**Kick-off: cordless pool floor cleaner**

Our customer, a consumer pool-care brand, wants a battery cleaner for owners of private pools who won't drag a hose or cable about. We make it under contract: 30,000 a year, at an ex-works cost aim of 38 euros. The brand will sell it on easy emptying and low price, not on navigation.

It cleans flat floors of up to 80 square metres, 9 m long and 2 m deep. It travels at 16 m/min or more, moves at least 75 litres of water a minute, and turns back unaided at walls. It runs 1.5 hours on a charge. Rated power is 24 W at 11.1 V nominal, and it charges from the brand's existing 12.6 V charger with a 5.5 x 2.1 mm barrel plug.

It must keep sand of 0.2 mm and hold 1.5 litres of debris. The owner empties it without tools. It sinks by itself and settles upright.

The water is chlorinated or salted, up to 35 °C, and the cleaner will lie in the sun between uses. Electrical parts are to be IP68 at full pool depth. Children will handle it, so openings follow ISO 13857.

It must fit a shelf carton with 390 x 320 x 200 mm clear inside, and weigh no more than 4 kg dry. Owners will hang it up by its handle while it is still full of water: 95 N, pulling mostly toward the rear and partly upward.

We are an injection moulding and assembly shop. Our largest press closes with 450 t. We have no equipment for welding plastics, and assembly is by hand at benches with electric screwdrivers.

## Design

**What 24 W has to do**

I start with drag. At 16 m/min (0.267 m/s), a body with about 0.038 m² of frontal area and a drag coefficient of 1 needs ½ x 1000 x 0.267² x 0.038 = 1.4 N. The same 24 W must also pull water through a filter.

The usual split is one pump motor and one wheel motor. A 60 mm wheel turns at 85 rpm at 16 m/min, so a small motor at 3,700 rpm needs a 44:1 reducer that works in sandy water. One pump with a swivelling outlet saves a motor but needs an actuator. At 38 euros I choose two identical pumps that face opposite ways, one running at a time. The water that cleans also drives the machine, and reversing means switching motors. The wheels just roll.

Each propeller is 45 mm across with 27 mm pitch, directly on its shaft. I estimate 87 L/min, or 1.45 kg/s. Between the outlet's bars about 1,000 mm² stays open, so the jet leaves at 1.45 m/s and carries 1.45 x 1.45 = 2.1 N. I count on 1.8 N of that past the open flap, which should give about 18 m/min. The propeller takes an estimated 39 mN m from a motor rated at 40, so there is almost no margin. Brushed motors keep the electronics to one switch each; brushless ones would need a three-phase driver apiece.

**Keeping little of it dry**

A sealed top would displace over 5 litres, and would need more than 5 kg to sink. The limit is 4 kg. So shell and tray flood, and only one box is dry. It holds battery and board, with both motors back to back in a tube above them.

Upright motors would simplify the box, but they don't fit the carton. From the dry floor at 81 mm, 49.5 of motor, 23.5 of propeller space, a 46.5 mm duct turned level and a 3 mm roof reach 204 mm. Lying down, the pumps fit under a roof at 168.5.

Without welding, the box closes with ten screws over a silicone cord of 2.6 mm in a 2 mm groove, squeezed 23 per cent. The screws stand outside the cord and need no seals. At 2 m the water presses the lid home. Each motor sits on an end cap with an O-ring squeezed 20 per cent and a greased lip seal on its stainless shaft. Housing, lid and caps are glass-filled PBT, which holds its shape round the seals. It conducts heat poorly: of about 23 W, 15 reach the shaft, and I expect the cans to reach some 95 °C. Each motor has a cut-out at 120 °C.

Button, charging socket and two water contacts sit at the foot of a well in the lid, which reaches down through the tray. All wiring therefore stays dry, and the top lifts off without a plug. The motor leads have enough slack for the lid to come 60 mm away.

Three cells in series give 11.1 V. One string would last about 52 minutes, so I use two: six 18650 cells, 4,000 mAh. Charging stops a little early, at 12.35 V, which leaves 41 Wh, or 105 minutes.

**Dirt in, water out**

Water enters two slots of 110 x 18 mm, 9 mm over the floor, at 1.45 L/s over 3,960 mm², or 0.37 m/s. Hinged flaps rise with the flow and fall when it stops, so debris stays in. A flat filter with 180 micron mesh covers the whole tray, 46 mm above its floor. Its ribs bear on the pump's lid, which spares it a heavy frame. Two drains with screens of the same mesh and soft flaps empty the water when the cleaner is lifted.

Each outlet has a flap that hangs against its seat. Suction holds the idle one shut; otherwise the running pump would draw clean water through it. Behind each flap, eight bars leave slots under 4 mm, and the blades lie more than 5 mm behind the bars' outer face.

With the top off, the propellers' guards are within reach. Plain windows 16 mm wide would let a finger in, so each guard has 26 slots of up to 3.64 mm, and the blades lie about 3 mm behind their outer face. A ring round the bars' feet keeps a finger from spreading them. The slots leave about 900 mm² open where windows would give 1,250, so the water passes at 1.6 m/s instead of 1.2. That throttles the propeller, which then takes more torque than the estimated 39 mN m and may pass the motor's rated 40.

**Not retracing the same line**

With no steering motor, the track must change by itself. Two 60 mm side wheels carry the machine, and a 40 mm wheel at each end hangs 1.5 mm clear. The jet acts about 50 mm above the centre of drag, so 1.8 N tips it with 90 N mm onto the leading end wheel. That wheel alone steers. One fork is set straight and the other at 2.5 degrees, which gives a radius of 115 / tan 2.5° = 2.6 m. The owner can click the forks in steps of 2.5 degrees; at 20 degrees the radius is only 0.32 m, and the cleaner circles. An accelerometer senses the wall. If it senses none, the board reverses after 40 s, enough for 12 m of travel.

**Sinking level**

The 290 g battery lies 49.5 mm left of centre, a moment of 141 N mm. Of eight stainless ballast plates, six go right and two left, at 57 mm. Each weighs 0.39 N in water, so the four extra give 89 N mm. A foam float over the battery adds about 32. The rest falls to the board on the right, and to trimming in the tank. A key in the tray lets the top on only one way round, so the battery can't end up over the heavy stack. Two soft valves in the shoulders let trapped air out.

**Pieces and tools**

At 30,000 a year nearly every plastic piece is moulded. Shell and tray are 3 mm ASA for the sun. Their outline covers about 885 cm²; at 0.4 t/cm² that takes 354 t of our press's 450. Wheels are acetal on stainless axles, propellers glass-filled PP. Latches, forks and handle are PC-ABS for toughness, though it weathers less well than ASA. Motors, cells, shaft seals, O-rings, switch, socket and connectors are bought.

The handle is a strap 4.4 mm thick. Its bar has a full section about 20 mm wide. As a beam on two supports 140 mm apart, at 4.4 mm it would see 27 MPa from the upward 49 N and 10 MPa from the rearward 81 N. PC-ABS yields at around 50. Both peak at the same edge and would add up to 37 MPa, too close to yield for a load that can fall on someone's feet. So the bar is thickened from below to 6 mm, which gives 27 x (4.4/6)² + 10 x 4.4/6 = 22 MPa and costs some cooling time. Four 4.2 mm screws hold its feet.

Two broad latches join top and tray. Their hooks bear 3.3 mm inside the hinge and 27.5 mm above it, so friction above 0.12 keeps them shut under load. Wet or greasy plastic can fall below that, so the sprung tongue between the hooks must hold alone. Half of 95 N at 3.3 mm turns a latch with 157 N mm; opening it takes about 20 N some 30 mm above the hinge, or 600 N mm when dry. Grease lowers that too, so the pull test is to be done with hooks and tongue greased.

**Building and opening it**

Motors go onto their caps and the caps into the housing; propellers and guards follow. Battery and board go on the lid; then the lid is closed and leak-tested. Handle, cowl and nozzle are screwed to the shell from inside, then the pump unit goes in with four screws. The tray is fitted separately, and the latches join the two. The owner opens two latches, lifts the top and takes out the filter. Changing a battery means lifting off the top and undoing ten lid screws from below.

**Check against the brief**

- Carton: met, 347 x 284 x 176 mm over pads, latches and handle, in 390 x 320 x 200 mm.
- Mass: to be weighed; 3.4 kg is an estimate from a similar cleaner.
- Run time: to be tested; 105 minutes is calculated at 2.1 A, without the extra current that the guards' bars cost. The battery lasts 1.5 hours at up to 2.4 A.
- 24 W at 11.1 V: to be measured; the 2.1 A on paper leaves no margin for the guards' bars, which throttle the propeller. Above 24 / 11.1 = 2.16 A its pitch must come down from 27 mm, and speed and flow be worked out again.
- Charger: the socket matches its 5.5 x 2.1 mm barrel and 12.6 V, but lies in a collar 14 mm wide. Whether the plug's body enters that isn't shown; it must be measured on the brand's charger, and the collar and its cap widened if need be.
- Speed and flow: to be tested; estimates are 18 m/min and 87 L/min, without the loss between the guards' bars.
- 80 m²: to be tested. A 150 mm brush at 18 m/min sweeps 243 m² in 90 minutes, three times the floor, but the path is random and can miss patches. Forks set to the same track would make it worse.
- Turning at walls: to be tested.
- Sand: to be tested. The 180 micron mesh stops it, but the filter's rim has no seal and relies on gaps of 0.1 mm. If sand gets past, the rim needs a soft seal.
- Debris: to be tested; I estimate 1.7 litres.
- Emptying without tools: met; two latches open by hand at about 20 N each, then top and filter lift out.
- Sinking upright: to be tested.
- IP68 at 2 m: to be tested, above all where two lid screws stand 72 mm apart; a leak there calls for another screw between them, beside the filter's middle rib.
- 35 °C water: to be tested, because of the hot motor cans. The battery shares their box and must stay below 60 °C, where the controller stops the motors, also after lying in the sun.
- Salt, chlorine and sun: to be tested on the PC-ABS pieces, and chlorine also on the wheels, since it attacks acetal.
- ISO 13857: met at the outlets and the guards as drawn: slots of up to 4 mm need 2 mm to the blades, and have over 5 and about 3. The 18 mm intakes lead only to the filter and the guards. But the outlets' slots of up to 3.94 mm against a limit of 4 leave little for moulding tolerance, so they must be gauged on the first mouldings, and the bars widened if any slot is over. With the top off and the button left on, only the water contacts keep the motors still. That stop is to be tested; if it fails, the guards' bars still keep fingers from the blades.
- 95 N: to be tested with the thickened bar, through the handle's corners, screws and latches; only the bar is calculated.
- Cost: not costed; it must be worked out against the 38 euros before release. Brushed motors, direct drive, unpowered wheels and a single sealed box serve it.

design.py (build123d, millimetres) builds the pieces and their assembly, and ends with product, the parts list, where each made piece names the folder of its shop programs. Its other words: bodies: what moves as one, the first standing still; joins: how the copies of a body hold; joints: a tree, each at 0 in the pose drawn; after: joints that move first; holds_by: the pair that keeps a setting, or hand, or load; stops: copies that meet at the end of a range; rolls: how it runs on the floor; cables: drawn only; order: each copy with the way it comes from, and how far; show: about six seconds of the product at work; comes_out: pulls right out; along: threaded on before the wire is fixed; limbs: a latch, tab or flap that bends as part of its piece; yearly: how many are made in a year; spec: the ratings, loads, sizes and flows of such a product; drives: what moves each axis. Part 1 of 3:

FILE: design.py
import functools
import math

from build123d import *


# ---------------------------------------------------------------- sizes: outside
DRAFT = 1.0
WALL = 3  # shell and tray
HALF_W, HALF_L, SQUARENESS = 139.5, 171, 4
SEAM_Z, BAND_DRAFT = 63, 2
ROOF_Y, ROOF_Z, ROOF_TILT, ROOF_BLEND = 29, 168.5, 1, 4  # rear edge of the flat roof, which falls toward the front
TAIL_SLOPE, TAIL_CROWN = 31.2, 1400
# Dome and flanks meet in the shoulder crease. Rows: height, half width, length ahead, length behind, squareness.
DOME = [(51, 172, 193, 195, 3.2), (66, 160, 181, 183, 3.2), (81, 148, 168, 171, 3.2), (96, 137, 156, 163, 3.1),
        (111, 127, 146, 157, 2.9), (126, 116, 137, 151, 2.75), (141, 101, 128, 143, 2.8), (156, 83, 117, 134, 3.3),
        (171, 61.5, 105, 124, 4.6)]
FLANK = [(51, 149, 215, 215, 3.6), (66, 144, 207, 207, 3.3), (81, 138, 200, 200, 3), (96, 131, 194, 197, 2.65),
         (111, 123, 188, 195, 2.4), (126, 112, 183, 193, 2.2), (141, 98, 178, 191, 2.1), (156, 83, 174, 189, 2.1),
         (171, 68, 170, 187, 2.1)]
MOUTH_Y, MOUTH_Z, MOUTH_SLOPE = -118.5, 109, 53  # lower edge and lean of the front outlet's mouth
MOUTH = [(54.5, 0, 13), (52, 69.5, 14)]  # half outlines are (across, up, corner radius)
MOUTH_LEAN = (MOUTH[1][0] - MOUTH[0][0]) / MOUTH[1][1]
SCOOP, SCOOP_DEPTH, SCOOP_BLEND = [(84 + MOUTH_LEAN * up, up, radius) for up, radius in ((-55, 9), (104, 30))], 34, 6
TROUGH_Y, TROUGH_Z, TROUGH_HALF = 62, 111.5, 41  # clears the rear jet
END_NOTCH = [(64, 58, 0), (62, SEAM_Z, 0), (54, 72.5, 4)]
SIDE_NOTCH = [(71, 58, 0), (68, 77, 4), (64, 80.5, 2)]
APRON_X, APRON_T, APRON_Z = 135.2, 1.9, 66.5  # the wall behind each latch
LEDGE_X, LEDGE_Z, LEDGE_HALF = 127.5, 88, 31  # finger hollow and catch ledge behind each latch

FLOOR_Z = 20
TRAY_TOP, TRAY_STEP, TRAY_TAPER, TRAY_SQUARENESS, TRAY_R = 72, 0.5, 5.5, 3.45, 13
LIP_OUT, LIP_IN, LIP_Z = 3.4, 5.1, 69  # from the shell's outline inward
PANEL_X, PANEL_HALF, PANEL_Z = 133, 72, 38
PAD = [(50, 46, 7), (54, 71.5, 4)]  # the same pad is on the rear
PAD_Y, PAD_KNEE, PAD_CHIN = -173.5, 56, 3.5
PAD_GROOVES, PAD_PITCH = 18, 5.2
PAD_WALL, PAD_HOLLOWS = 2.6, [(17, 13.5), (43.5, 5.5)]  # middle and half width of the hollows in its back
PAD_STUDS, PAD_STUD_Z = (-34, 0, 34), 57

LATCH_X, LATCH_Z, LATCH_OPEN, LATCH_FACE, LATCH_DEPTH = 138, 60.5, 60, 141.5, 11
LATCH = [(49, 56.4, 2), (49, 62.4, 0), (67, 62.4, 4), (66, 76, 8), (38, 101, 6)]
LATCH_HOLLOW = [(46, 50, 0), (46, 64.8, 0), (64.4, 64.8, 2), (63.5, 75, 6), (37, 98.4, 3), (29, 98.4, 0), (29, 110, 0)]
LATCH_WALL, KNUCKLE_R, LUG_Y, LUG_HALF, LATCH_PIN = 2.6, 2.3, 33, 6, 22
TONGUE_HALF, BARB, CATCH_BEND, HOOK_Y, HOOK_HALF, REST_HALF = 15, 1, 6, 23, 6.5, 45
KEEPER_HALF = 1.7  # the middle part of each eye, which opens upward
THUMB, LATCH_BEAD, LATCH_RELIEF = [(18, 83, 3), (20, 103, 0)], (45, 59.5), 0.4  # on its face: a sunk field, and a bead's half length and height
LATCH_BACK = LATCH_FACE - LATCH_WALL
PIN_END = LUG_Y - LATCH_PIN / 2

HANDLE_T, HANDLE_BEVEL, HANDLE_NOSE = 4.4, 3, 1.6  # the strap's inner edge is bevelled down to a round nose
GRIP_T = 6  # the bar between the strap's corners, thickened from below
# Centres of the strap's inner and outer edge, from the foot to the middle of the bar.
HANDLE = [*(((82, y, 154.5), (101, y, 136.5)) for y in (-6, 7, 20)), ((82, 46, 156), (98.5, 46, 139)),
          ((79.5, 76, 160.5), (93, 76, 144)), ((75.5, 104, 164.5), (86.5, 105, 149.5)), ((69.5, 122, 168), (79, 130, 157.5)),
          ((57, 131.5, 170), (64.5, 147.5, 167)), ((32, 135, 172.5), (36, 155, 172)), ((0, 136, 174), (0, 157.5, 174))]
FOOT = [(69, -1, 5), (83, 8, 0), (99.5, 27, 14), (106, 90, 0), (78, 90, 0), (78, 38.5, 0), (69, 30, 2)]  # in plan
TAB_X, TAB_Z, TAB_SLOPE, TAB_KNEE, TAB_END = 69, 167, 37.3, 83.4, 38  # upper face of the foot's inner tab
FOOT_Z, FOOT_SLOPE, FOOT_FLARE = 167.6, 42.6, 70  # the shell's skin at the tab's edge, and the bevel round the foot
HANDLE_SCREWS = [(76.5, 14, 146), (91, 52, 133.5)]  # x, y, seat height

COWL = [(70, 25), (37, 83)]  # the top of its side in plan: x, y
COWL_FLARE = [(176, -1.5), (166, 0), (156, 3.5), (146, 10.5), (136, 20), (126, 30), (116, 40), (106, 50)]  # height, and how far the side stands out
COWL_Y, COWL_Z, COWL_TILT, COWL_R, COWL_WALL = 33, 167.5, 4.5, 6, 2
COWL_SCREW = (44, 48, 149)
CUP_FLOOR = 2.6  # under the bosses of handle and cowl
CREST_GAP = 0.8  # between the shell's tail and the arch of the pump housing
VALVE_X, VALVE_Y, VALVE_L, VALVE_W, VALVE_T = 83, 102, 34, 11, 1.8
VALVE_STUDS = (-11, 11)

PUMP_Y, PUMP_Z = -4, 136  # middle of the pump unit
HINGE_S, HINGE_Z, FLAP_TILT, FLAP_OPEN = 81, 159, 8, 85  # lengths named _S run from the pump's middle toward an outlet
FLAP = [(36, -43.5, 11), (42.5, 2.2, 6)]
FLAP_LUG_X, FLAP_LUG_W, FLAP_RIM, BROW_HALF = 18.7, 7, 3.4, 34
BROW_Z, BROW_DRAFT = HINGE_Z + 4.15, 1.5
BROW_ROOT = 4  # height of the strip that carries the nozzle's end wall up to its brow at full thickness
BROW_NOTCH = (4.5, 0.6)  # half width and depth, over the front flap
FLAP_BACK, FLAP_PIN = 2.3, 14
OUTLET, SEAT = [(33.5, 118.5, 8), (39, 154, 2)], [(36.3, 115.6, 11), (42, 156.2, 3)]  # inside and outside of the rim behind a flap
BACK_S, BACK_WALL, DUCT_D = 74, 2.3, 46.5  # wall that each guard butts on
BARS, BAR_PITCH, BAR_T, BAR_DEEP = 8, 5.35, 1.5, 4.5  # across each outlet, behind its flap: slots under 4 wide (ISO 13857)
NOZZLE_BACK, NOZZLE_WALL = [(37, 111.5, 12), (48, 163.5, 11)], 1.9
NOZZLE_SCREW, NOZZLE_EAR = (40, -69, 151), 2.5

# ---------------------------------------------------------------- sizes: inside
PIN_D, PIN_SEAT, PIN_PLAY = 2, 1.96, 2.2  # hinge pins of flaps and latches, and their tight and free holes
SMALL_PILOT, SMALL_CLEAR, SMALL_BOSS = 2.3, 3.2, 6.4  # for 2.9 mm thread-forming screws
HARD_PILOT = 2.5  # for the same screws in glass-filled plastic
BIG_PILOT, BIG_CLEAR, BIG_BOSS = 3.3, 4.5, 8.4  # for 4.2 mm thread-forming screws

MOTOR_D, MOTOR_L, MOTOR_S = 35.8, 45, 50.5  # can of a 500-series motor and the place of its face
SHAFT_D, PILOT_D, PILOT_L, MOTOR_PCD = 3.175, 13, 3.5, 25  # 500-series motor face
SEAL_D, SEAL_W, SEAL_S = 9, 3.5, 56
CAP_T, SPIGOT_D, SPIGOT_L, TUBE_R, ARCH_R, RING_CORD = 3, 40, 9.5, 24.2, 22, 2.5  # O-ring 40 x 2.5
GLAND_D, GLAND_W, LEAD_IN, LEAD_ANGLE = 44, 3.3, 1.9, 20  # its bore opens to 45.4 (ISO 3601-2)
CAP_SCREWS = [(i * 26.5, j * 15) for i in (1, -1) for j in (1, -1)]
GUARD_SCREWS, OWN_SCREWS = CAP_SCREWS[::3], CAP_SCREWS[1:3]  # one diagonal holds guard and cap, the other the cap alone
HEAD_CORD, HEAD_GROOVE, HEAD_DEEP = 0.8, 5, 0.62  # O-ring 3 x 0.8 under the head of an M3 screw
HEAD_COLLAR = (7.5, 0.7)  # DIN 967: it bears on 24 mm2 round the O-ring, 20 MPa at 0.3 N m
HUB_D, HUB_S, HUB_L, HUB_GRIP, BLADE_Z = 11.4, 60.7, 12.5, 7.9, 7.8
DRIVE_PIN, DRIVE_SLOT = (1.5, 10), 2  # cross pin in the shaft, and the depth of its slot in the hub
PROP_D, PROP_PITCH, BLADES, BLADE_SPAN, BLADE_T = 45, 27, 3, 96, 1.7
GUARD_S, GUARD_WALL, GUARD_FOOT, GUARD_GAP = 65, 1.8, 2.5, 0.3
GUARD_SLOTS = (13, 12, 1.7)  # on each half: number, pitch in degrees, half width; under 4 wide (ISO 13857)
GUARD_RING = (53.4, 1.5)  # diameter and height of the ring round the bars' feet
GUARD_L, GUARD_BARS = BACK_S - GUARD_GAP - MOTOR_S - CAP_T, GUARD_S - MOTOR_S - CAP_T

BOX_X, BOX_Y, BOX_R, BOX_WALL, BOX_Z, BOX_ROOF = 81, 36, 6, 4, 81, 126  # dry room for battery and board
FLANGE, FLANGE_T, LID_T = 12.5, 4, 4
GASKET_AT, GASKET_CORD, GROOVE_W, GROOVE_DEEP = 3, 2.6, 3.4, 2
LID_SCREWS = [*((x, j * (BOX_Y + 8.5)) for x in (-74, -36, 36, 74) for j in (1, -1)), (BOX_X + 8.5, 0), (-BOX_X - 8.5, 0)]
TOWERS, TOWER_D, TOWER_Z, TOWER_T = [(i * 99, j * 14) for i in (1, -1) for j in (1, -1)], 16, 112, 3
WELL_D, WELL_Y, WELL_Z, WELL_WALL = 56, -PUMP_Y, 31, 3.5  # reaches down through the tray's middle with the controls
WELL_LEAD, WELL_FLAT, KEY_X = 4.5, 23.2, 24.5  # chamfer of its tip; its flat passes the chimney's key one way round only
SWITCH_AT, JACK_AT, PROBES = (0, -11), (0, 12), [(-14.5, 1), (14.5, 1)]
SWITCH_D, JACK_D, COLLAR_D, COLLAR_H = 12, 8, 14, 6  # M12 push switch and M8 barrel socket
PANEL_FLAT, SWITCH_BACK, JACK_BACK = 0.5, 17, 9  # flat on their threads, and their depth behind the panel
PORT_T, STRAP_W, STRAP_T, STRAP_X, PORT_OPEN = 1.8, 4, 1, 17, 70  # the socket's cap, and how far its strap loops out
CELL_D, PACK_L, PACK_X, PACK_Z, FOAM_T = 18.8, 68, -49.5, 84, 6  # six wrapped 18650 cells
CRADLE_Y = 27
FOAM = [(20, -27, 3), (20, 27, 3), (-20, 27, 3), (-20, -27, 3)]
BOARD_X, BOARD_Z, BOARD_L, BOARD_W, BOARD_R, BOARD_T = 45, 86, 64, 62, 4, 1.6
BOARD_HOLES = [(i * 28, j * 27) for i in (1, -1) for j in (1, -1)]
# Each socket on the board: x, y, angle, ways, pitch. JST VH has a pitch of 3.96, JST XH of 2.5.
SOCKETS = {"front motor": (-10, -24, 0, 2, 3.96), "rear motor": (-10, 24, 0, 2, 3.96), "battery": (-25, 15, 90, 3, 3.96),
           "switch": (-25, 3, 90, 2, 3.96), "panel": (-26, -12, 90, 6, 2.5)}
LOOP_X = 72  # far end of the slack in the motors' leads
SOCKET_HOLE = {3.96: 1.7, 2.5: 0.95}  # for the pins of JST VH and XH

SIDE_WHEEL, SIDE_X, END_WHEEL, END_Y = (60, 17), 98, (40, 14), 115  # diameter and width
AXLE_D, HUB_W, CHEEK_IN, CHEEK_OUT, WHEEL_PLAY = 5, 18, 9.4, 12.5, 0.3
AXLE_GRIP, AXLE_L, AXLE_HEAD = 2 * CHEEK_OUT + 0.5, 2 * CHEEK_OUT + 2.9, (9, 1.8)
SPOKES, WELL_T = 6, 2.5  # ribs of a wheel, and the wall of the wells in the tray
CARRIER_W, CARRIER_T, CARRIER_SCREW = 38, 2.5, 41
# The robot stands on its side wheels. The jet tips it onto the leading end wheel, which alone steers: each way has its own track.
ROCK = 1.5  # the end wheels hang this far over the floor
FORK_Z, CROWN_T, CROWN_R, STEM_D, STEM_TOP, FORK_WELL_R = 47, 3, 24.5, 10, 57.5, 27.5
STEER, CLICK, SKEW = 20, 2.5, (0, 2.5)  # as delivered it runs straight ahead, and back on a radius of 2.6 m
PEG_R, PEG_D = 18.5, 3.2  # the fork's stop pin
FINGER_W, FINGER_T, FINGER_Z, FINGER_BEND = 7, 2, 24, 2.5
CLICK_DEEP, CLICK_TOP, PAWL_H, PRELOAD = 0.55, 32, 3, 0.06  # grooves in the fork's well, and the tooth that is lightly sprung into them
INTAKE_Y, INTAKE_L, INTAKE_W, INTAKE_LOW, INTAKE_TOP = 56, 110, 18, 9, 36
INTAKE_HINGE, INTAKE_PIN, INTAKE_OPEN, SADDLE_X = 70.5, 4.4, 60, 61
INTAKE_RIBS = (-44, -22, 0, 22, 44)
STRIP_Y, STRIP_T, STRIP_SCREWS = 78, 2.5, (-48, 0, 48)
INTAKE_Z = INTAKE_TOP + 0.1 + INTAKE_PIN / 2
STRIP_Z = INTAKE_Z + INTAKE_PIN / 2 + 0.3
BRUSH_Y, BRUSH_L, BRUSH_T, BRUSH_TEETH, BRUSH_SCREWS = 38, 150, 3, 25, (-52, 52)
SLEEVE_D, SLEEVE_L, SLEEVE_FLANGE = 4.2, 2.6, (6.8, 0.6)  # takes the load of a brush's screw
DRAIN_X, DRAIN_Y, DRAIN_STUDS, DRAIN_SLOTS, DRAIN_AHEAD = 62, -97, (-14, 14), (-14, -7, 0, 7, 14), 14
SCREEN_Y, SCREEN_W, SCREEN_L, SCREEN_Z, SCREEN_T = -116, 42, 28, 28, 2.5  # clear opening of the screen over each drain
SCREEN_SCREWS = (-25.5, 25.5)
FLOOR_RIB = (96, 102)
BALLAST_W, BALLAST_L, BALLAST_T, BALLAST_HOLE = 34, 58, 3, 9
# The battery lies on the left, so most plates lie on the right and the float is on the left: the robot sinks level.
STACKS = [(57, 0, 6), (-57, 3, 2)]  # x, height of the seat over the floor, plates
FLOAT_X, FLOAT_W, FLOAT_L, FLOAT_H, FLOAT_PEGS, FLOAT_PEG = -45.5, 35, 72, 30, (-22, 22), (4.6, 20)
COVER_T = 2.2
FILTER_T, FILTER_RIM, MESH_T = 3, 14.5, 0.3
FILTER_RIBS_X, FILTER_RIBS_Y, FILTER_RIB_T = (-57, 0, 57), (-112, -64, -20, 20, 64, 112), 3.6
# Ribs in the shell that hold the filter's rim down where its own ribs end: half sizes and place
FILTER_FEET = [(0.7, 5, 24, 167), (0.7, 5.5, FILTER_RIBS_X[-1], 166.5), (7, 0.7, 117, 140), (6, 0.7, 129.5, FILTER_RIBS_Y[-1]),
               *((4, 0.7, 131.3, y) for y in FILTER_RIBS_Y[-3:-1])]
STUD_D, STUD_HEAD, STUD_TAIL = 3, 4.4, 7  # pull-through studs of the soft pieces; the tail is this much longer than the hole
FLOOR_TOP = FLOOR_Z + WALL
STACK_TOPS = [(x, FLOOR_TOP + seat + plates * BALLAST_T) for x, seat, plates in STACKS]
LID_Z = BOX_Z - LID_T
END_Z = END_WHEEL[0] / 2 + ROCK

UP = (Align.CENTER, Align.CENTER, Align.MIN)
ENDS = [Pos(0, PUMP_Y, 0), Pos(0, PUMP_Y, 0) * Rot(Z=180)]  # front and rear; the outlet lies toward -y
TURNS = [Rot(Z=0), Rot(Z=180)]
MOUTH_PLANE = Plane((0, MOUTH_Y, MOUTH_Z), x_dir=(1, 0, 0), z_dir=Vector(0, 0, 1).rotate(Axis.X, MOUTH_SLOPE))
ROOF_PLANE = Plane((0, ROOF_Y, ROOF_Z), x_dir=(1, 0, 0), z_dir=Vector(0, 0, 1).rotate(Axis.X, ROOF_TILT))
FLAP_PLACE = Pos(0, -HINGE_S, HINGE_Z) * Rot(X=-FLAP_TILT)


# ---------------------------------------------------------------- sketches and bodies that pieces share
def tan(degrees):
    return math.tan(math.radians(degrees))


def level(z):
    return Plane.XY.offset(z)


def across(y):
    """The upright plane at y: its sketch axes are x and z, and it looks toward -y."""
    return Plane.XZ.offset(-y)


def both(half):
    """A whole outline from its right half, which is listed from the bottom up."""
    return [*half, *((-u, v, r) for u, v, r in reversed(half))]


def outline(corners, grow=0.0):
    """A polygon of corners (u, v, radius), listed anticlockwise and grown all round."""
    spots, ends = [Vector(u, v) for u, v, _ in corners], []
    for k, (spot, (_, _, radius)) in enumerate(zip(spots, corners)):
        come, go = (spot - spots[k - 1]).normalized(), (spots[(k + 1) % len(spots)] - spot).normalized()
        turn = math.atan2(come.cross(go).Z, come.dot(go))
        out = (come + go).normalized().cross(Vector(0, 0, 1))
        spot += out * (grow / math.cos(turn / 2))
        radius = radius and max(radius + math.copysign(1, turn) * grow, 0.3)
        back = radius * abs(math.tan(turn / 2))
        ends.append((spot - come * back, spot - out * math.copysign(radius, turn) * (1 / math.cos(turn / 2) - 1), spot + go * back))
    edges = []
    for (start, crown, end), after in zip(ends, ends[1:] + ends[:1]):
        edges += [Edge.make_three_point_arc(start, crown, end)] if (end - start).length > 1e-6 else []
        edges.append(Edge.make_line(end, after[0]))
    return Face(Wire(edges))


def oblong(half_u, half_v, radius, u=0.0, v=0.0):
    return [(u + i * half_u, v + j * half_v, radius) for i, j in ((1, -1), (1, 1), (-1, 1), (-1, -1))]


def row(count, pitch):
    """Evenly spaced points along x, about the origin."""
    return [((k - (count - 1) / 2) * pitch, 0) for k in range(count)]


def ruled(*faces):
    return Solid.make_loft([face.outer_wire() for face in faces], ruled=True)


def refined(loft, spans):
    """The same loft with more knots, so that its faces facet finely."""
    for face in loft.faces().filter_by(GeomType.BSPLINE):
        surface = face.geom_adaptor()
        u0, u1, v0, v1 = surface.Bounds()
        for insert, start, end, knots in ((surface.InsertUKnot, u0, u1, surface.NbUKnots()),
                                          (surface.InsertVKnot, v0, v1, surface.NbVKnots())):
            for k in range(1, spans if knots == 2 else 0):
                insert(start + (end - start) * k / spans, 1, 1e-6)
    return loft


def drafted(plane, corners, height, draft=DRAFT, grow=0.0):
    """A prism on a plane that narrows by its draft as it leaves the plane."""
    return ruled(plane * outline(corners, grow), plane.offset(height) * outline(corners, grow - abs(height) * tan(draft)))


def post(plane, u, v, d, height, draft=DRAFT):
    """A round boss or core pin of diameter d at the plane."""
    base = Plane(plane.from_local_coords((u, v, 0)), z_dir=plane.z_dir * math.copysign(1, height))
    if not draft:
        return Solid.make_cylinder(d / 2, abs(height), base)
    return Solid.make_cone(d / 2, d / 2 - abs(height) * tan(draft), abs(height), base)


def block(x0, x1, y0, y1, z0, z1):
    return Solid.make_box(x1 - x0, y1 - y0, z1 - z0, Plane((x0, y0, z0)))


def sides(shape):
    """A feature and its mirror image on the other side."""
    return [shape, shape.mirror(Plane.YZ)]


def squircle(z, half, ahead, behind, n):
    """A level outline between an ellipse (n = 2) and a rectangle."""
    steps, points = 20, []
    for k in range(steps + 1):
        c, s = math.sin(math.pi * k / steps), -math.cos(math.pi * k / steps)
        reach = (abs(c) ** n + abs(s) ** n) ** (-1 / n)
        points.append(Vector(half * c * reach, (ahead if s < 0 else behind) * s * reach, z))
    way = Vector(half * math.pi / steps, 0, 0)
    right = Edge.make_spline(points, [way, -way], parameters=list(range(steps + 1)), scale=False)
    left = Edge.make_spline([Vector(-p.X, p.Y, z) for p in reversed(points)], [-way, way], parameters=list(range(steps + 1)), scale=False)
    return Face(Wire([right, left]))


def rim(z, inset):
    """The body's outline in plan, drawn in by inset."""
    return squircle(z, HALF_W - inset, HALF_L - inset, HALF_L - inset, SQUARENESS)


@functools.cache
def swell(which, inset):
    """The dome or the flanks, a given depth under the outer face."""
    rows, sections = {"dome": DOME, "flank": FLANK}[which], []
    for k, here in enumerate(rows):
        low, high = rows[max(k - 1, 0)], rows[min(k + 1, len(rows) - 1)]
        sizes = [here[i] - inset * math.hypot(1, (high[i] - low[i]) / (high[0] - low[0])) for i in (1, 2, 3)]
        fall = Axis((0, ROOF_Y, here[0]), (1, 0, 0)), ROOF_TILT * (k / (len(rows) - 1)) ** 4  # the top rows follow the roof
        sections.append(squircle(here[0], *sizes, here[4]).outer_wire().rotate(*fall))
    return refined(Solid.make_loft(sections), 20)


def tail_plane(inset=0.0):
    """Touches the crowned tail along its middle."""
    return Plane((0, ROOF_Y, ROOF_Z), x_dir=(1, 0, 0), z_dir=Vector(0, 0, 1).rotate(Axis.X, -TAIL_SLOPE)).offset(-inset)


def tail(inset):
    """All that lies under the crowned tail."""
    slope = tail_plane()
    end = Plane(slope.from_local_coords((0, -300, 0)), x_dir=(1, 0, 0), z_dir=-slope.y_dir)
    half, r = 200, TAIL_CROWN - inset
    low = math.sqrt(r * r - half * half) - TAIL_CROWN
    crown = Edge.make_three_point_arc((half, low), (0, -inset), (-half, low))
    section = Face(Wire([crown, *Wire.make_polygon([(-half, low), (-half, -300), (half, -300), (half, low)], close=False).edges()]))
    return Solid.extrude(end * section, slope.y_dir * 600)


def scoop(inset):
    """The funnel round the front outlet."""
    throat = MOUTH_PLANE.offset(-inset / 2) * outline(both(MOUTH), inset * 0.9 + 0.8)
    return refined(ruled(throat, MOUTH_PLANE.offset(SCOOP_DEPTH) * outline(both(SCOOP), inset * 1.4)), 8)


def trough(inset):
    """The channel behind the rear outlet."""
    return drafted(level(TROUGH_Z - inset), oblong(TROUGH_HALF, 50, 8, v=TROUGH_Y + 50), 60, -8, grow=inset)


def tab_z(x, under=0.0):
    """Height of the foot's inner tab, at a depth under its upper face."""
    return TAB_Z - tan(TAB_SLOPE) * (x - TAB_X) - under * math.hypot(1, tan(TAB_SLOPE))


def foot_recess(inset):
    """Where the right foot of the handle lies."""
    (x0, _, z0), (x1, _, z1) = HANDLE[1]
    lean = (z0 - z1) / (x1 - x0)
    strap_z = lambda x: z0 - lean * (x - x0) - (HANDLE_T / 2 + 0.9 + inset) * math.hypot(1, lean)
    inner, knee, outer, under = 60, x0 - inset / 3, 115, HANDLE_T + inset
    floor = [(inner, tab_z(inner, under), 0), (knee, min(tab_z(knee, under), strap_z(knee)), 0), (outer, strap_z(outer), 0),
             (outer, 180, 0), (inner, 180, 0)]
    plan = [*FOOT[:3], (FOOT[2][0] + 2.5, 50, 20), (95, 90, 0), (TAB_X, 90, 0)]
    return drafted(level(120), plan, 56, -DRAFT, grow=inset + 0.2) & drafted(across(100), floor, 120, 0)


def foot_bevel():
    """The shallow bevel in the shell round the right foot."""
    skin = Plane((TAB_X, 0, FOOT_Z), x_dir=Vector(1, 0, 0).rotate(Axis.Y, FOOT_SLOPE), z_dir=Vector(0, 0, 1).rotate(Axis.Y, FOOT_SLOPE))
    plan = [*FOOT[:3], (FOOT[2][0] + 1.5, 42, 4), (TAB_X, 24, 4)]
    return drafted(skin.offset(-2), [((x - TAB_X) * math.hypot(1, tan(FOOT_SLOPE)), y, r) for x, y, r in plan], 5, -FOOT_FLARE, -1.5)


def finger_hollow(inset):
    return drafted(level(LEDGE_Z - inset), oblong(12, LEDGE_HALF, 3, u=LEDGE_X + 12), 30, -3, grow=inset)


@functools.cache
def shell_body(inset):
    """The solid shell at a depth under its outer face: 0 is the skin, WALL the room inside."""
    low = SEAM_Z - 8 * bool(inset)
    with BuildPart() as body:
        add(swell("dome", inset))
        split(bisect_by=ROOF_PLANE.offset(-inset), keep=Keep.BOTTOM)
        if not inset:
            fillet(body.faces().sort_by(Axis.Z)[-1].edges(), ROOF_BLEND)
        add(scoop(inset), mode=Mode.SUBTRACT)
        if not inset:
            fillet(body.edges(Select.NEW), SCOOP_BLEND)
        add(swell("flank", inset), mode=Mode.INTERSECT)
        add(ruled(*(rim(z, inset + (z - SEAM_Z) * tan(BAND_DRAFT)) for z in (low, 175))), mode=Mode.INTERSECT)
        add(tail(inset), mode=Mode.INTERSECT)
        add([trough(inset), *sides(foot_recess(inset)), *sides(finger_hollow(inset))], mode=Mode.SUBTRACT)
    return body.part.solid()


def notches(grow=0.0):
    """Recesses in the shell's band for the pads and the latches."""
    end = drafted(across(-HALF_L + 6.5), both(END_NOTCH), 30, 0, grow)
    side = drafted(Plane.YZ.offset(HALF_W - 12), both(SIDE_NOTCH), 30, 0, grow)
    side = side.split(Plane((APRON_X, 0, SEAM_Z), z_dir=(1, 0, -tan(0.6))))
    return [turn * notch for turn in TURNS for notch in (end, side)]


@functools.cache
def tray_body(inset):
    """The solid tray; with an inset, the room in it."""
    foot, top = TRAY_TAPER + inset, TRAY_STEP + inset * (LIP_IN - TRAY_STEP) / WALL - 0.4 * inset / WALL
    with BuildPart() as body:
        add(ruled(squircle(FLOOR_Z + inset, HALF_W - foot, HALF_L - foot, HALF_L - foot, TRAY_SQUARENESS), rim(TRAY_TOP + inset / 2, top)))
        fillet(body.faces().sort_by(Axis.Z)[0].edges(), TRAY_R - inset)
    return body.part.solid()


def handle_rows():
    """Plane and width of each section of the strap, from the right foot to the left."""
    rows = [(Vector(a), Vector(b)) for a, b in HANDLE]
    rows += [(Vector(-a.X, a.Y, a.Z), Vector(-b.X, b.Y, b.Z)) for a, b in rows[-2::-1]]
    return [(Plane((a + b) / 2, x_dir=b - a, z_dir=(b - a).cross(Vector(0, 0, 1))), (b - a).length) for a, b in rows]


def nozzle_body(inset, ahead=0.0):
    """The funnel from the mouth back to the pump, at a depth under its outer face."""
    back = across(PUMP_Y - BACK_S + 8) * outline(both(NOZZLE_BACK), -inset)
    mouth = MOUTH_PLANE.offset(ahead) * outline(both(MOUTH), -inset)
    return ruled(back, mouth)


def vent_studs():
    """Place and seat height of the two studs of the right air valve."""
    return [(x, VALVE_Y, tail_z(x, VALVE_Y) - 6) for x in (VALVE_X + u for u in VALVE_STUDS)]


def tail_z(x, y):
    return ROOF_Z - (y - ROOF_Y) * tan(TAIL_SLOPE) - x * x / (2 * TAIL_CROWN * math.cos(math.radians(TAIL_SLOPE)))


def cups():
    """Sunk seats in the shell for the bosses of handle and cowl: x, y, seat height, boss, screw hole."""
    right = [*((*place, BIG_BOSS, BIG_CLEAR) for place in HANDLE_SCREWS), (*COWL_SCREW, SMALL_BOSS, SMALL_CLEAR)]
    return [(i * x, *rest) for x, *rest in right for i in (1, -1)]


def outlet_seat():
    """The rim that an outlet flap shuts on, its brow and its two hinge lugs."""
    seat = Plane(FLAP_PLACE * Plane.XZ.offset(-FLAP_BACK - 0.1).location)
    wall, back = across(-BACK_S - 1.2), across(-BACK_S)
    nose = 4.4
    lift = math.radians(FLAP_TILT + FLAP_OPEN - 90)
    stop = lambda r: (-HINGE_S - r * math.cos(lift) + 1.22 * math.sin(lift), HINGE_Z + r * math.sin(lift) + 1.22 * math.cos(lift))
    lug = [(-BACK_S, HINGE_Z + 4.6, 0), (stop(nose)[0], HINGE_Z + 4.4, 1.5), (*stop(nose), 0), (*stop(2.55), 0),
           (-HINGE_S - 2.5, HINGE_Z - 2.4, 2), (2.3 - HINGE_S, HINGE_Z - 2.5, 0), (2.4 - HINGE_S, HINGE_Z - 3.2, 0),
           (-BACK_S, HINGE_Z - 3.3, 0)]
    with BuildPart() as part:
        add(drafted(wall, both(SEAT), 14, grow=0.2))
        add(drafted(wall, both(OUTLET), 14, -DRAFT), mode=Mode.SUBTRACT)
        split(bisect_by=seat, keep=Keep.BOTTOM)
        add(drafted(back, oblong(BROW_HALF, 0.85, 0.6, v=BROW_Z), HINGE_S - BACK_S - 1.3, BROW_DRAFT))
        for x in (FLAP_LUG_X, -FLAP_LUG_X):
            add(drafted(Plane.YZ.offset(x - FLAP_LUG_W), lug, 2 * FLAP_LUG_W,
                        0) & drafted(back, oblong(FLAP_LUG_W / 2, 8, 0, x, HINGE_Z), 14, 0.6))
            add(drafted(across(1.7 - HINGE_S), oblong(0.9, 3.2, 0, x, HINGE_Z - 0.2), 8, -DRAFT), mode=Mode.SUBTRACT)
        add(post(Plane.YZ.offset(-30), -HINGE_S, HINGE_Z, PIN_PLAY, 60, 0), mode=Mode.SUBTRACT)
    return part.solids()


def outlet_hole():
    """The way through the wall behind a flap."""
    start = across(-BACK_S + 0.5)
    return post(start, 0, PUMP_Z, DUCT_D, 4, -2) & drafted(start, both(OUTLET), 4, -2, -0.5)


def outlet_bars():
    """Keep a child's finger from the propeller while the flap is open; a cross bar stops them spreading."""
    low, high, wall = OUTLET[0][1] - 1, OUTLET[1][1] + 1, across(-BACK_S)
    bars = [drafted(wall, oblong(BAR_T / 2, (high - low) / 2, 0, x, (high + low) / 2), BAR_DEEP, 0.6) for x, _ in row(BARS, BAR_PITCH)]
    return drafted(wall, oblong(DUCT_D / 2 + 1.5, BAR_T / 2, 0, v=PUMP_Z), BAR_DEEP, 0.6).fuse(*bars)


def stud(plane, u, v, length, through):
    """A soft stud that stands on a plane; its barb begins length above it. Its tail leads through a wall that thick, to be pulled from behind."""
    base, tail_d = Plane(plane.from_local_coords((u, v, 0)), z_dir=plane.z_dir), STUD_D - 0.8
    barb = Solid.make_cone(STUD_HEAD / 2, tail_d / 2, 3, base.offset(length))
    return post(base, 0, 0, STUD_D, length, 0).fuse(barb, post(base.offset(length + 3), 0, 0, tail_d, through + STUD_TAIL, 0.6))


def box_outline():
    return oblong(BOX_X, BOX_Y, BOX_R)


def arch(half, low, draft=DRAFT):
    """An upright outline with a round top about the pump's axis."""
    return both([(half + (PUMP_Z - low) * tan(draft), low, 0), (half - half * tan(draft), PUMP_Z + half, half - 0.05)])


def filter_outline(z, inset, height, draft):
    """A prism that follows the tray's lip, with its two flats."""
    narrow = abs(height) * tan(draft)
    flat = drafted(level(z), oblong(PANEL_X + LIP_OUT - inset, 200, 0), height, draft)
    return ruled(rim(z, inset), rim(z + height, inset + narrow)) & flat


# ---------------------------------------------------------------- the top
def shell_windows():
    """Where the shell is open to the front nozzle and to the cowl."""
    plan = MOUTH_PLANE * outline(both(MOUTH), 0.25)
    mouth = Solid.extrude(plan.translate((0, 0, 0.2)), (0, 0, -6))
    nozzle = nozzle_body(-0.25, 0.1) & block(-70, 70, -130, PUMP_Y - BACK_S + 0.3, 100, 170)
    cowl = drafted(level(105), oblong(35, 16.5, 4, v=PUMP_Y + BACK_S - 16.3), 70, -DRAFT, grow=-0.2)
    return [mouth, nozzle, cowl]


def crest_relief(grow=0.0):
    """Room for the arch of the pump housing, under the front edge of the cowl's window."""
    return post(across(COWL_Y + 5), 0, PUMP_Z, 2 * (ARCH_R + BOX_WALL + CREST_GAP + grow), 10, 0)


def make_shell():
    """The white top. Ribs hold the filter down; bosses carry the pump and the nozzle."""
    with BuildPart() as room:
        add(shell_body(WALL))
        held = level(LIP_Z + FILTER_T + 0.1)
        inside = [post(level(z - CUP_FLOOR), x, y, boss + 5, 30, -DRAFT) for x, y, z, boss, _ in cups()]
        inside += [post(level(TOWER_Z), x, PUMP_Y + y, BIG_BOSS, 40, -0.6) for x, y in TOWERS]
        inside += [drafted(level(TOWER_Z + 2), oblong(13, 0.7, 0, x + math.copysign(15, x), PUMP_Y + y), 36, -0.5) for x, y in TOWERS]
        inside += sides(post(level(NOZZLE_SCREW[2]), *NOZZLE_SCREW[:2], SMALL_BOSS, 18, -DRAFT))
        inside += [part for x, y, z in vent_studs() for part in sides(post(level(z), x, y, 7, 8, -DRAFT))]
        inside += sides(drafted(level(APRON_Z), oblong(6, PANEL_HALF - 0.3, 0.5, APRON_X - APRON_T + 6), 20, -0.5))
        for turn in TURNS:
            for half_x, half_y, x, y in FILTER_FEET:
                inside += sides(turn * drafted(held, oblong(half_x, half_y, 0, x, y), 34, -0.5))
        add(inside, mode=Mode.SUBTRACT)
    with BuildPart() as shell:
        add(shell_body(0))
        add(room.part, mode=Mode.SUBTRACT)
        add(notches(), mode=Mode.SUBTRACT)
        add(sides(foot_bevel()), mode=Mode.SUBTRACT)
        for window in shell_windows():
            add(window, mode=Mode.SUBTRACT)
        add(crest_relief(), mode=Mode.SUBTRACT)
        add([post(level(z), x, y, boss + 0.5, 30, -DRAFT) for x, y, z, boss, _ in cups()], mode=Mode.SUBTRACT)
        holes = [post(level(z - 3), x, y, clear, 4, 0) for x, y, z, _, clear in cups()]
        holes += [post(level(TOWER_Z), x, PUMP_Y + y, BIG_PILOT + 0.1, 23, 0.5) for x, y in TOWERS]
        holes += sides(post(level(NOZZLE_SCREW[2]), *NOZZLE_SCREW[:2], SMALL_PILOT, 12, 0.5))
        holes += [part for x, y, z in vent_studs() for part in sides(post(level(z), x, y, STUD_D + 0.1, 12, -0.5))]
        holes += sides(drafted(level(105), oblong(5, 2, 1.8, VALVE_X, VALVE_Y), 25, -DRAFT))
        barb_groove = oblong(1.05, TONGUE_HALF + 1, 0.5, u=LEDGE_X + 1.4)
        holes += sides(drafted(level(LEDGE_Z - BARB - 0.1), barb_groove, 2, -3))
        add(holes, mode=Mode.SUBTRACT)
    return shell.part


def tab_layer(top, bottom):
    """A layer along the right foot's inner tab, between two depths."""
    x0, x1 = TAB_X - 6, TAB_KNEE
    section = [(x, tab_z(x, depth), 0) for x, depth in ((x0, bottom), (x1, bottom), (x1, top), (x0, top))]
    return drafted(across(TAB_END), section, TAB_END + 5, 0)


def strap_under(plane):
    """Depth of the strap's underside, which drops round the corners to the thicker bar."""
    return HANDLE_T / 2 + (GRIP_T - HANDLE_T) * min(max((plane.origin.Y - 105) / 30, 0), 1)


def strap_nose(plane, width):
    """Centre and radius of the nose on the strap's inner edge. The bevel runs out at the feet."""
    share = 1 if plane.origin.Y > TAB_END else 0.1
    r = HANDLE_T / 2 - share * (HANDLE_T / 2 - HANDLE_NOSE)
    return Vector(-(width + share * HANDLE_BEVEL) / 2, r - strap_under(plane)), r


def strap_section(plane, width):
    """Round at its outer edge, and bevelled from a crease down to the nose at its inner one."""
    half, top, low, (nose, r) = width / 2, HANDLE_T / 2, -strap_under(plane), strap_nose(plane, width)
    crease = Vector(nose.X + HANDLE_BEVEL, top)
    way = crease - nose
    start = nose + way.normalized().rotate(Axis.Z, math.degrees(math.acos(r / way.length))) * r
    return Face(Wire([Edge.make_line((nose.X, low), (half, low)),
                      Edge.make_three_point_arc((half, low), (half + top, (low + top) / 2), (half, top)),
                      Edge.make_line((half, top), crease), Edge.make_line(crease, start),
                      Edge.make_three_point_arc(start, nose - Vector(r, 0), (nose.X, low))]))


def make_handle():
    """One strap from foot to foot, swept back over the tail."""
    with BuildPart() as handle:
        for plane, width in handle_rows():
            with BuildSketch(plane):
                add(strap_section(plane, width))
        loft()
        split(bisect_by=across(HANDLE[-1][1][1] + HANDLE_T / 2 - 0.2), keep=Keep.TOP)  # a land for the gate
        add(sides(tab_layer(0, HANDLE_T - 0.6)))
        add(sides(block(55, 115, -20, 60, 126, 174) - drafted(level(125), FOOT, 50, DRAFT, grow=0.3)), mode=Mode.SUBTRACT)
        for x, y, z in HANDLE_SCREWS:
            boss = post(level(z), x, y, BIG_BOSS, 25, -0.6)
            under = Plane((x, y, z + 13.5), z_dir=Vector(0, 0, 1).rotate(Axis.Y, TAB_SLOPE if x < HANDLE[1][0][0] else 43))
            add(sides(boss.split(under, Keep.BOTTOM)))
            add(sides(post(level(z), x, y, BIG_PILOT, 11.2, 0.5)), mode=Mode.SUBTRACT)
    return handle.part


def cowl_body(inset):
    """The solid cowl at a depth under its outer face."""
    top = Plane((0, ROOF_Y, COWL_Z), x_dir=(1, 0, 0), z_dir=Vector(0, 0, 1).rotate(Axis.X, -COWL_TILT))
    sections = []
    for k, (z, out) in enumerate(COWL_FLARE):
        (z0, out0), (z1, out1) = COWL_FLARE[max(k - 1, 0)], COWL_FLARE[min(k + 1, len(COWL_FLARE) - 1)]
        out -= inset * math.hypot(1.15, (out1 - out0) / (z1 - z0))
        sections.append((level(z) * outline(both([(x + out, y, 0) for x, y in COWL]))).outer_wire())
    rear = PUMP_Y + BACK_S + BACK_WALL
    with BuildPart() as body:
        add(Solid.make_loft(sections))
        split(bisect_by=top.offset(-inset), keep=Keep.BOTTOM)
        fillet([e for e in body.faces().sort_by(Axis.Z)[-1].edges() if abs(e.center().X) > 20], COWL_R - inset)
        length = oblong(120, (rear - COWL_Y) / 2, 0, v=(rear + COWL_Y) / 2)
        add(drafted(level(99), length, 80, 0.6, grow=0.7 - inset * BACK_WALL / COWL_WALL), mode=Mode.INTERSECT)
    return body.part.solid()


def cowl_ground(gap):
    """The shell under the cowl, grown by a gap."""
    return tail(-gap) - trough(-gap)


def make_cowl():
    """The black hood over the rear of the pump, with the rear outlet in its end wall."""
    x, y, z = COWL_SCREW
    room = cowl_body(COWL_WALL)
    with BuildPart() as cowl:
        add(cowl_body(0))
        add(room, mode=Mode.SUBTRACT)
        add(cowl_ground(0.15), mode=Mode.SUBTRACT)
        add(sides(post(level(z), x, y, SMALL_BOSS, 15.8, -0.6)))
        add(sides(post(level(z), x, y, SMALL_PILOT, 14, 0.5)), mode=Mode.SUBTRACT)
        add([ENDS[1] * part for part in outlet_seat()])
        add(ENDS[1] * outlet_hole(), mode=Mode.SUBTRACT)
        add(ENDS[1] * outlet_bars() - room)
    return cowl.part


def make_nozzle():
    """The black recess at the front, with the front outlet in its end wall."""
    x, y, z = NOZZLE_SCREW
    back = PUMP_Y - BACK_S
    with BuildPart() as nozzle:
        add(nozzle_body(0))
        add(block(-70, 70, back, 0, 100, 170), mode=Mode.SUBTRACT)
        add(nozzle_body(NOZZLE_WALL, 0.05) & block(-70, 70, -130, back - BACK_WALL, 100, 170), mode=Mode.SUBTRACT)
        add(drafted(across(back), oblong(BROW_HALF, BROW_ROOT / 2, 0, v=BROW_Z - BROW_ROOT / 2), BACK_WALL, BROW_DRAFT))
        add([ENDS[0] * part for part in outlet_seat()])
        add(ENDS[0] * outlet_hole(), mode=Mode.SUBTRACT)
        add(ENDS[0] * outlet_bars())
        notch = oblong(BROW_NOTCH[0], 1, 0, v=HINGE_Z + 6 - BROW_NOTCH[1])
        add(drafted(across(back - BACK_WALL), notch, HINGE_S - BACK_S, -DRAFT), mode=Mode.SUBTRACT)
        add(sides(drafted(across(back - 1), oblong(5, NOZZLE_EAR / 2 + 0.1, 0.5, x, z - NOZZLE_EAR / 2), back - y - 6.5, 0.6)))
        add(sides(post(level(z - 4), x, y, SMALL_CLEAR, 6, 0)), mode=Mode.SUBTRACT)
    return nozzle.part


def flap_pin_way(length=20):
    """The seat of the right hinge pin, and the groove in the flap's back that leads to it."""
    mouth = Plane.YZ.offset(FLAP_LUG_X + FLAP_PIN / 2)
    groove = drafted(mouth, [(-1.1, -1.1, 1.05), (4, -1.1, 0), (4, 1.1, 0), (-1.1, 1.1, 1.05)], length, -0.5)
    return groove.fuse(post(mouth, 0, 0, PIN_SEAT, -FLAP_PIN - 0.3, 0))


def make_outlet_flap():
    """Hangs from its hinge at the origin; its face looks toward -y."""
    back, face, barrel = across(FLAP_BACK), across(0.3), FLAP[1][1]
    with BuildPart() as flap:
        add(drafted(back, both(FLAP), FLAP_BACK + 1.3, 2))
        add(drafted(face, both(FLAP), 2, -12, grow=-FLAP_RIM), mode=Mode.SUBTRACT)
        add(ruled(across(0.5) * outline(oblong(29, 16, 0, v=-17)), across(-1.2) * outline(oblong(27, 0.5, 0, v=-3))))  # stiffening swell
        add(post(Plane.YZ.offset(-45), 0, 0, 2 * barrel - 0.3, 90, 0) & drafted(back, both(FLAP), 6, 2))
        add(sides(drafted(back.offset(-0.5), oblong(FLAP_LUG_W / 2 + 0.3, 3, 0, FLAP_LUG_X), 6, -1)), mode=Mode.SUBTRACT)
        add(sides(flap_pin_way()), mode=Mode.SUBTRACT)
    return flap.part


def make_valve():
    """The right air valve: lets the air out as the robot sinks, and shuts under suction."""
    with BuildPart() as valve:
        add(drafted(level(100), oblong(VALVE_L / 2, VALVE_W / 2, 5, VALVE_X, VALVE_Y), 35, 0.5))
        add(tail(-VALVE_T), mode=Mode.INTERSECT)
        add(tail(0), mode=Mode.SUBTRACT)
        for x, y, z in vent_studs():
            add(stud(Plane((x, y, z + 7), z_dir=(0, 0, -1)), 0, 0, 7, 6) - (block(0, 150, 80, 130, 90, 140) - tail(-VALVE_T / 2)))
    return valve.part


def make_left_valve():
    with BuildPart() as valve:
        add(make_valve().mirror(Plane.YZ))
    return valve.part


# ---------------------------------------------------------------- the pump unit
def make_housing():
    """A box for battery and board, under a tube for the two motors."""
    flange, end = level(BOX_Z), BOX_Y + 1
    with BuildPart() as housing:
        add(drafted(flange, box_outline(), BOX_ROOF + BOX_WALL - BOX_Z, grow=BOX_WALL))
        fillet(housing.faces().sort_by(Axis.Z)[-1].edges(), BOX_WALL + 1.5)
        add(drafted(across(50), arch(ARCH_R + BOX_WALL, BOX_ROOF - 5), 100, 0) & drafted(flange, box_outline(), 90, grow=BOX_WALL))
        add(drafted(flange, box_outline(), FLANGE_T, grow=FLANGE))
        for turn in TURNS:
            add(turn * post(across(-end + 2), 0, PUMP_Z, 2 * TUBE_R + 0.4, MOTOR_S - end + 2, 0.6))
            for x, z in CAP_SCREWS:
                web = Plane((0, -end, PUMP_Z), x_dir=(x, 0, z), z_dir=(0, -1, 0))
                add(turn * drafted(web, oblong(3, 1.4, 0, u=TUBE_R + 1.5), MOTOR_S - end, 0.6))
                add(turn * post(across(-end), x, PUMP_Z + z, SMALL_BOSS + 0.6, MOTOR_S - end, 0.6))
        add([post(flange, x, y, SMALL_BOSS + 0.4, 13) for x, y in LID_SCREWS])
        add([drafted(flange, oblong(1.2, 2.6, 0, x, y * 0.9) if y else oblong(2.6, 1.2, 0, x * 0.95), 12) for x, y in LID_SCREWS])
        add([post(flange, x, y, TOWER_D, TOWER_Z - BOX_Z) for x, y in TOWERS])
        add([drafted(flange, oblong(5, 1.5, 0, x * 0.89, y), TOWER_Z - BOX_Z - 1) for x, y in TOWERS])
        add([post(level(BOX_ROOF + BOX_WALL), FLOAT_X, y, *FLOAT_PEG, 0.6) for y in FLOAT_PEGS])
        room = drafted(flange, box_outline(), BOX_ROOF - BOX_Z)
        add(room.fillet(1.5, room.faces().sort_by(Axis.Z)[-1].edges()), mode=Mode.SUBTRACT)
        add(drafted(across(50), arch(ARCH_R, BOX_ROOF - 5), 100, 0) & drafted(flange, box_outline(), 90), mode=Mode.SUBTRACT)
        for turn in TURNS:
            face = across(-MOTOR_S)
            add(turn * post(face, 0, PUMP_Z, SPIGOT_D + 0.4, -20, 0.5), mode=Mode.SUBTRACT)
            add(turn * post(face, 0, PUMP_Z, GLAND_D + 0.06, -LEAD_IN - GLAND_W, 0.5), mode=Mode.SUBTRACT)
            add(turn * post(face, 0, PUMP_Z, GLAND_D + 2 * LEAD_IN * tan(LEAD_ANGLE), -LEAD_IN, LEAD_ANGLE), mode=Mode.SUBTRACT)
            add([turn * post(face, x, PUMP_Z + z, HARD_PILOT, -13, 0.5) for x, z in CAP_SCREWS], mode=Mode.SUBTRACT)
        add([post(flange, x, y, HARD_PILOT, 11, 0.5) for x, y in LID_SCREWS], mode=Mode.SUBTRACT)
        add([post(flange, x, y, TOWER_D - 2 * TOWER_T, TOWER_Z - TOWER_T - BOX_Z) for x, y in TOWERS], mode=Mode.SUBTRACT)
        add([post(level(TOWER_Z), x, y, BIG_CLEAR, -TOWER_T - 1, 0) for x, y in TOWERS], mode=Mode.SUBTRACT)
    return housing.part


def well(inset):
    """The well of the controls at a depth under its wet face: a flat on the left, and a lead-in round its tip."""
    tip, lead = WELL_Z + inset, WELL_LEAD - 0.6 * inset
    radius = lambda z: WELL_D / 2 - inset - (LID_Z - z) * tan(DRAFT)
    top = BOX_Z if inset else LID_Z
    round_well = turned((0, tip), (radius(tip + lead) - lead, tip), (radius(tip + lead), tip + lead), (radius(top), top), (0, top))
    flat = Plane((inset - WELL_FLAT, 0, WELL_Z), z_dir=(1, 0, tan(DRAFT)))
    return Pos(0, WELL_Y) * round_well.solid().split(flat)

def keyed_hole(floor, at, d):
    """A panel hole with the flat that keeps a switch or socket from turning."""
    return post(floor, *at, d + 0.2, WELL_WALL, -0.6) & drafted(floor, oblong(d / 2 + 1, d, 0, at[0] - 0.9 - PANEL_FLAT, at[1]), WELL_WALL, -0.6)


def make_lid():
    """Shuts the housing from below. It carries battery and board, and its well carries the controls."""
    top, inner = level(BOX_Z), level(BOX_Z - 1)
    with BuildPart() as lid:
        add(drafted(top, box_outline(), -LID_T, grow=FLANGE))
        add(drafted(top, box_outline(), 2.5, 8, grow=-0.25))  # pilot
        add(drafted(inner, box_outline(), 5, -3, grow=-2.3), mode=Mode.SUBTRACT)
        groove = level(BOX_Z - GROOVE_DEEP)
        outside, inside = (drafted(groove, box_outline(), 3, -2 * i, GASKET_AT + i * GROOVE_W / 2) for i in (1, -1))
        add(outside - inside, mode=Mode.SUBTRACT)
        add(well(0))
        for y in (-CRADLE_Y, CRADLE_Y):  # saddles for the battery
            add(drafted(inner, oblong(1.5 * CELL_D + 2.6, 1, 0, PACK_X + 0.2, y), PACK_Z + CELL_D - BOX_Z, 0.6))
        add([drafted(inner, oblong(4, 0.7, 0, PACK_X, j * (PACK_L / 2 + 0.85)), 12, 0.6) for j in (1, -1)])
        bed = both([(1.5 * CELL_D + 0.2, PACK_Z, CELL_D / 2), (1.5 * CELL_D + 0.6, PACK_Z + 30, 0)])
        add(Pos(PACK_X, 0) * drafted(across(CRADLE_Y + 3), bed, 2 * CRADLE_Y + 6, 0), mode=Mode.SUBTRACT)
        add([post(inner, BOARD_X + x, y, SMALL_BOSS, BOARD_Z - BOX_Z + 1) for x, y in BOARD_HOLES])
        add([post(level(BOARD_Z), BOARD_X + x, y, HARD_PILOT, -7, 0.5) for x, y in BOARD_HOLES], mode=Mode.SUBTRACT)
        add(well(WELL_WALL), mode=Mode.SUBTRACT)
        floor = Plane((0, WELL_Y, WELL_Z))
        add(post(floor, *JACK_AT, COLLAR_D + 3.6, -COLLAR_H))
        add(post(floor, *JACK_AT, COLLAR_D, -COLLAR_H, -0.6), mode=Mode.SUBTRACT)
        holes = [keyed_hole(floor, SWITCH_AT, SWITCH_D), keyed_hole(floor, JACK_AT, JACK_D)]
        holes += [post(floor, x, y, 3.1, WELL_WALL, -0.6) for x, y in PROBES]
        holes += [post(top, x, y, SMALL_CLEAR, -LID_T, 0.6) for x, y in LID_SCREWS]
        add(holes, mode=Mode.SUBTRACT)
        add([post(floor, x, y, HEAD_GROOVE, HEAD_DEEP, 0) for x, y in PROBES], mode=Mode.SUBTRACT)
    return lid.part


def make_gasket():
    """A round cord in the lid's groove, squeezed by the housing."""
    with BuildPart() as gasket:
        with BuildSketch(Plane.XZ):
            with Locations((BOX_X + GASKET_AT, GASKET_CORD / 2)):
                Circle(GASKET_CORD / 2)
        sweep(path=outline(box_outline(), GASKET_AT).outer_wire())
    return gasket.part


def make_end_cap():
    """Carries one motor on z = 0, centred by its pilot; the water presses the lip seal onto its shoulder.
    The step at the spigot's root pushes the O-ring past the housing's lead-in."""
    seat, seal = PILOT_L + 0.2, SEAL_S - MOTOR_S
    with BuildPart() as cap:
        with BuildSketch():
            Circle(TUBE_R)
            for x, y in CAP_SCREWS:
                SlotCenterPoint((0, 0), (x, y), 8.5)
        extrude(amount=CAP_T)
        with BuildSketch(Plane.XZ):
            r, m, step = SPIGOT_D / 2, MOTOR_D / 2 + 0.3, GLAND_D / 2 - 0.1
            Polygon((m, 0), (m + 0.15, -SPIGOT_L), (r - 0.6, -SPIGOT_L), (r - 0.07, 1 - SPIGOT_L), (r, -LEAD_IN), (step - 0.05, -LEAD_IN),
                    (step, 0), align=None)
            Polygon((0, CAP_T), (8.4, CAP_T), (8.3, seat + 1.4), (7, seat + 2.6), (6.8, seal + SEAL_W), (0, seal + SEAL_W), align=None)
        revolve(axis=Axis.Z)
        with BuildSketch(Plane.XZ):
            p, s = PILOT_D / 2 + 0.05, SEAL_D / 2 - 0.1
            Polygon((0, 0), (p + 0.4, 0), (p, 0.4), (p, seat), (3, seat), (3, seal), (s, seal), (s, seal + SEAL_W - 0.4),
                    (s + 0.3, seal + SEAL_W), (0, seal + SEAL_W), align=None)
        revolve(axis=Axis.Z, mode=Mode.SUBTRACT)
        with Locations(level(CAP_T)):
            with Locations(*CAP_SCREWS):
                Hole(SMALL_CLEAR / 2, CAP_T)
            with Locations((MOTOR_PCD / 2, 0), (-MOTOR_PCD / 2, 0)):
                CounterBoreHole(1.55, HEAD_GROOVE / 2, HEAD_DEEP, CAP_T)
    return cap.part


def blade_sections(low, high, reach=None, more=0.0):
    """Radial sections of one blade, between two heights from its screw surface."""
    tips, sections = (0.62, 0.9, 0.99, 1, 1, 0.97, 0.8), []
    for k, tip in enumerate(tips):
        angle = (BLADE_SPAN + 2 * more) * (k / (len(tips) - 1) - 0.5)
        z, inner, outer = BLADE_Z + PROP_PITCH * angle / 360, HUB_D / 2 - 0.7, reach or tip * PROP_D / 2
        sections.append(Wire.make_polygon([(inner, 0, z + low), (outer, 0, z + low), (outer, 0, z + high),
                                           (inner, 0, z + high)]).rotate(Axis.Z, angle))
    return sections


def make_propeller():
    """Three right-handed blades. The nut, at 0.15 N m, clamps the hub onto the shaft's cross pin (25 MPa), which drives it by its slot."""
    r = DRIVE_PIN[0] / 2 + 0.03
    with BuildPart() as propeller:
        Cone(HUB_D / 2, HUB_D / 2 - HUB_L * tan(0.6), HUB_L, align=UP)
        with PolarLocations(0, BLADES):
            add(Solid.make_loft(blade_sections(-BLADE_T / 2, BLADE_T / 2)))
        Cylinder(SHAFT_D / 2 + 0.025, HUB_L, align=UP, mode=Mode.SUBTRACT)
        add(drafted(Plane.YZ.offset(-HUB_D), both([(r + 0.15, -1, 0), (r, DRIVE_SLOT, r - 0.02)]), 2 * HUB_D, 0), mode=Mode.SUBTRACT)
        add(post(level(HUB_GRIP), 0, 0, 8, HUB_L, -DRAFT), mode=Mode.SUBTRACT)  # room for the nut
    return propeller.part


def guard_body(start=0, grow=0.0):
    return post(level(start), 0, 0, DUCT_D + 2 * (GUARD_WALL + grow) + 0.4, GUARD_L - start, 0.6)


def make_guard():
    """The duct round a propeller; the water enters between its bars.
    The ring that stops them spreading lies outside them, so that the mould's core still draws out of the slots from below."""
    count, pitch, half = GUARD_SLOTS
    middle = math.degrees(math.atan2(*reversed(GUARD_SCREWS[0]))) + 90  # halfway between the two feet
    slot = drafted(Plane.YZ.offset(18), both([(half + 0.13, -1, 0), (half, GUARD_BARS, 1)]), 9, 0) & guard_body(-2, 0.1)
    with BuildPart() as guard:
        add(guard_body())
        add(post(Plane.XY, 0, 0, *GUARD_RING, 0.6))
        add([turn * Rot(Z=middle + angle) * slot for turn in TURNS for angle, _ in row(count, pitch)], mode=Mode.SUBTRACT)
        for x, y in GUARD_SCREWS:
            reach = math.hypot(x, y) + 4
            with BuildSketch(Plane((0, 0, 0), x_dir=(x, y, 0), z_dir=(0, 0, 1))):
                add(outline([(DUCT_D / 2, -3.6, 0), (reach, -3.6, 3.5), (reach, 3.6, 3.5), (DUCT_D / 2, 3.6, 0)]))
            extrude(amount=GUARD_FOOT)
        add(post(Plane.XY, 0, 0, DUCT_D + 0.42, GUARD_L, 0.6), mode=Mode.SUBTRACT)
        with Locations(*GUARD_SCREWS):
            Cylinder(SMALL_CLEAR / 2, GUARD_FOOT, align=UP, mode=Mode.SUBTRACT)
    return guard.part


def make_port_cap():
    """Plugs the collar round the charging socket, and hangs by its strap on an eye that is stretched over the collar; z = 0 is the collar's rim."""
    r, eye = COLLAR_D / 2 + 0.45, COLLAR_D / 2 + 1.4
    low, high = -PORT_T, COLLAR_H - 0.1
    loop = lambda inset: [(0, low + inset, 0), (STRAP_X - inset, low + inset, 3.7 - inset), (STRAP_X - inset, high - inset, 3.7 - inset),
                          (0, high - inset, 0)]
    with BuildPart() as cap:
        add(drafted(across(STRAP_W / 2), loop(0), STRAP_W, 0))
        add(drafted(across(STRAP_W / 2), loop(STRAP_T), STRAP_W, 0), mode=Mode.SUBTRACT)
        add(post(level(high), 0, 0, 2 * eye + 4, -PORT_T, 0))
        add(post(level(high), 0, 0, 2 * eye, -PORT_T, 0), mode=Mode.SUBTRACT)
        with BuildSketch():
            Circle(r + 1.2)
            SlotCenterPoint((-4, 0), (-9, 0), 7)
        extrude(amount=-PORT_T)
        with BuildSketch(Plane.XZ):
            Polygon((r - 1.8, 0), (r, 0), (r, 2.4), (r - 0.7, 3.2), (r - 1.7, 3.2), align=None)
        revolve(axis=Axis.Z)
    return cap.part


def make_foam():
    """Presses the battery into its saddles."""
    with BuildPart() as foam:
        with BuildSketch():
            add(outline(FOAM))
        extrude(amount=FOAM_T)
    return foam.part


def make_float():
    """Lifts the battery's side and keeps the robot upright as it sinks. It sits on two pegs, close under the shell's roof."""
    with BuildPart() as block_of_foam:
        add(drafted(Plane.XY, oblong(FLOAT_W / 2, FLOAT_L / 2, 4), FLOAT_H, 1.5))
        fillet(block_of_foam.faces().sort_by(Axis.Z)[-1].edges(), 2.5)
        add([post(Plane.XY, 0, y, FLOAT_PEG[0] - 0.6, FLOAT_PEG[1] + 1, 0.6) for y in FLOAT_PEGS], mode=Mode.SUBTRACT)
    return block_of_foam.part


def make_board():
    with BuildPart() as board:
        with BuildSketch():
            RectangleRounded(BOARD_L, BOARD_W, BOARD_R)
            with Locations(*BOARD_HOLES):
                Circle(SMALL_CLEAR / 2, mode=Mode.SUBTRACT)
            for x, y, angle, ways, pitch in SOCKETS.values():
                with Locations(Location((x, y), angle)), GridLocations(pitch, 0, ways, 1):
                    Circle(SOCKET_HOLE[pitch] / 2, mode=Mode.SUBTRACT)
        extrude(amount=BOARD_T)
    return board.part


# ---------------------------------------------------------------- the tray and what it carries
def wheel_well(grow):
    """The room over the right wheel."""
    r = SIDE_WHEEL[0] / 2
    side = drafted(Plane.YZ.offset(SIDE_X - 25), both([(r + 3.6, FLOOR_Z - 5, 0), (r + 2.6, 2 * r + 2.5, r + 2)]), 50, 0, grow)
    return side & drafted(level(FLOOR_Z - 1), oblong(16.5, 50, 0, SIDE_X), 60, grow=grow)
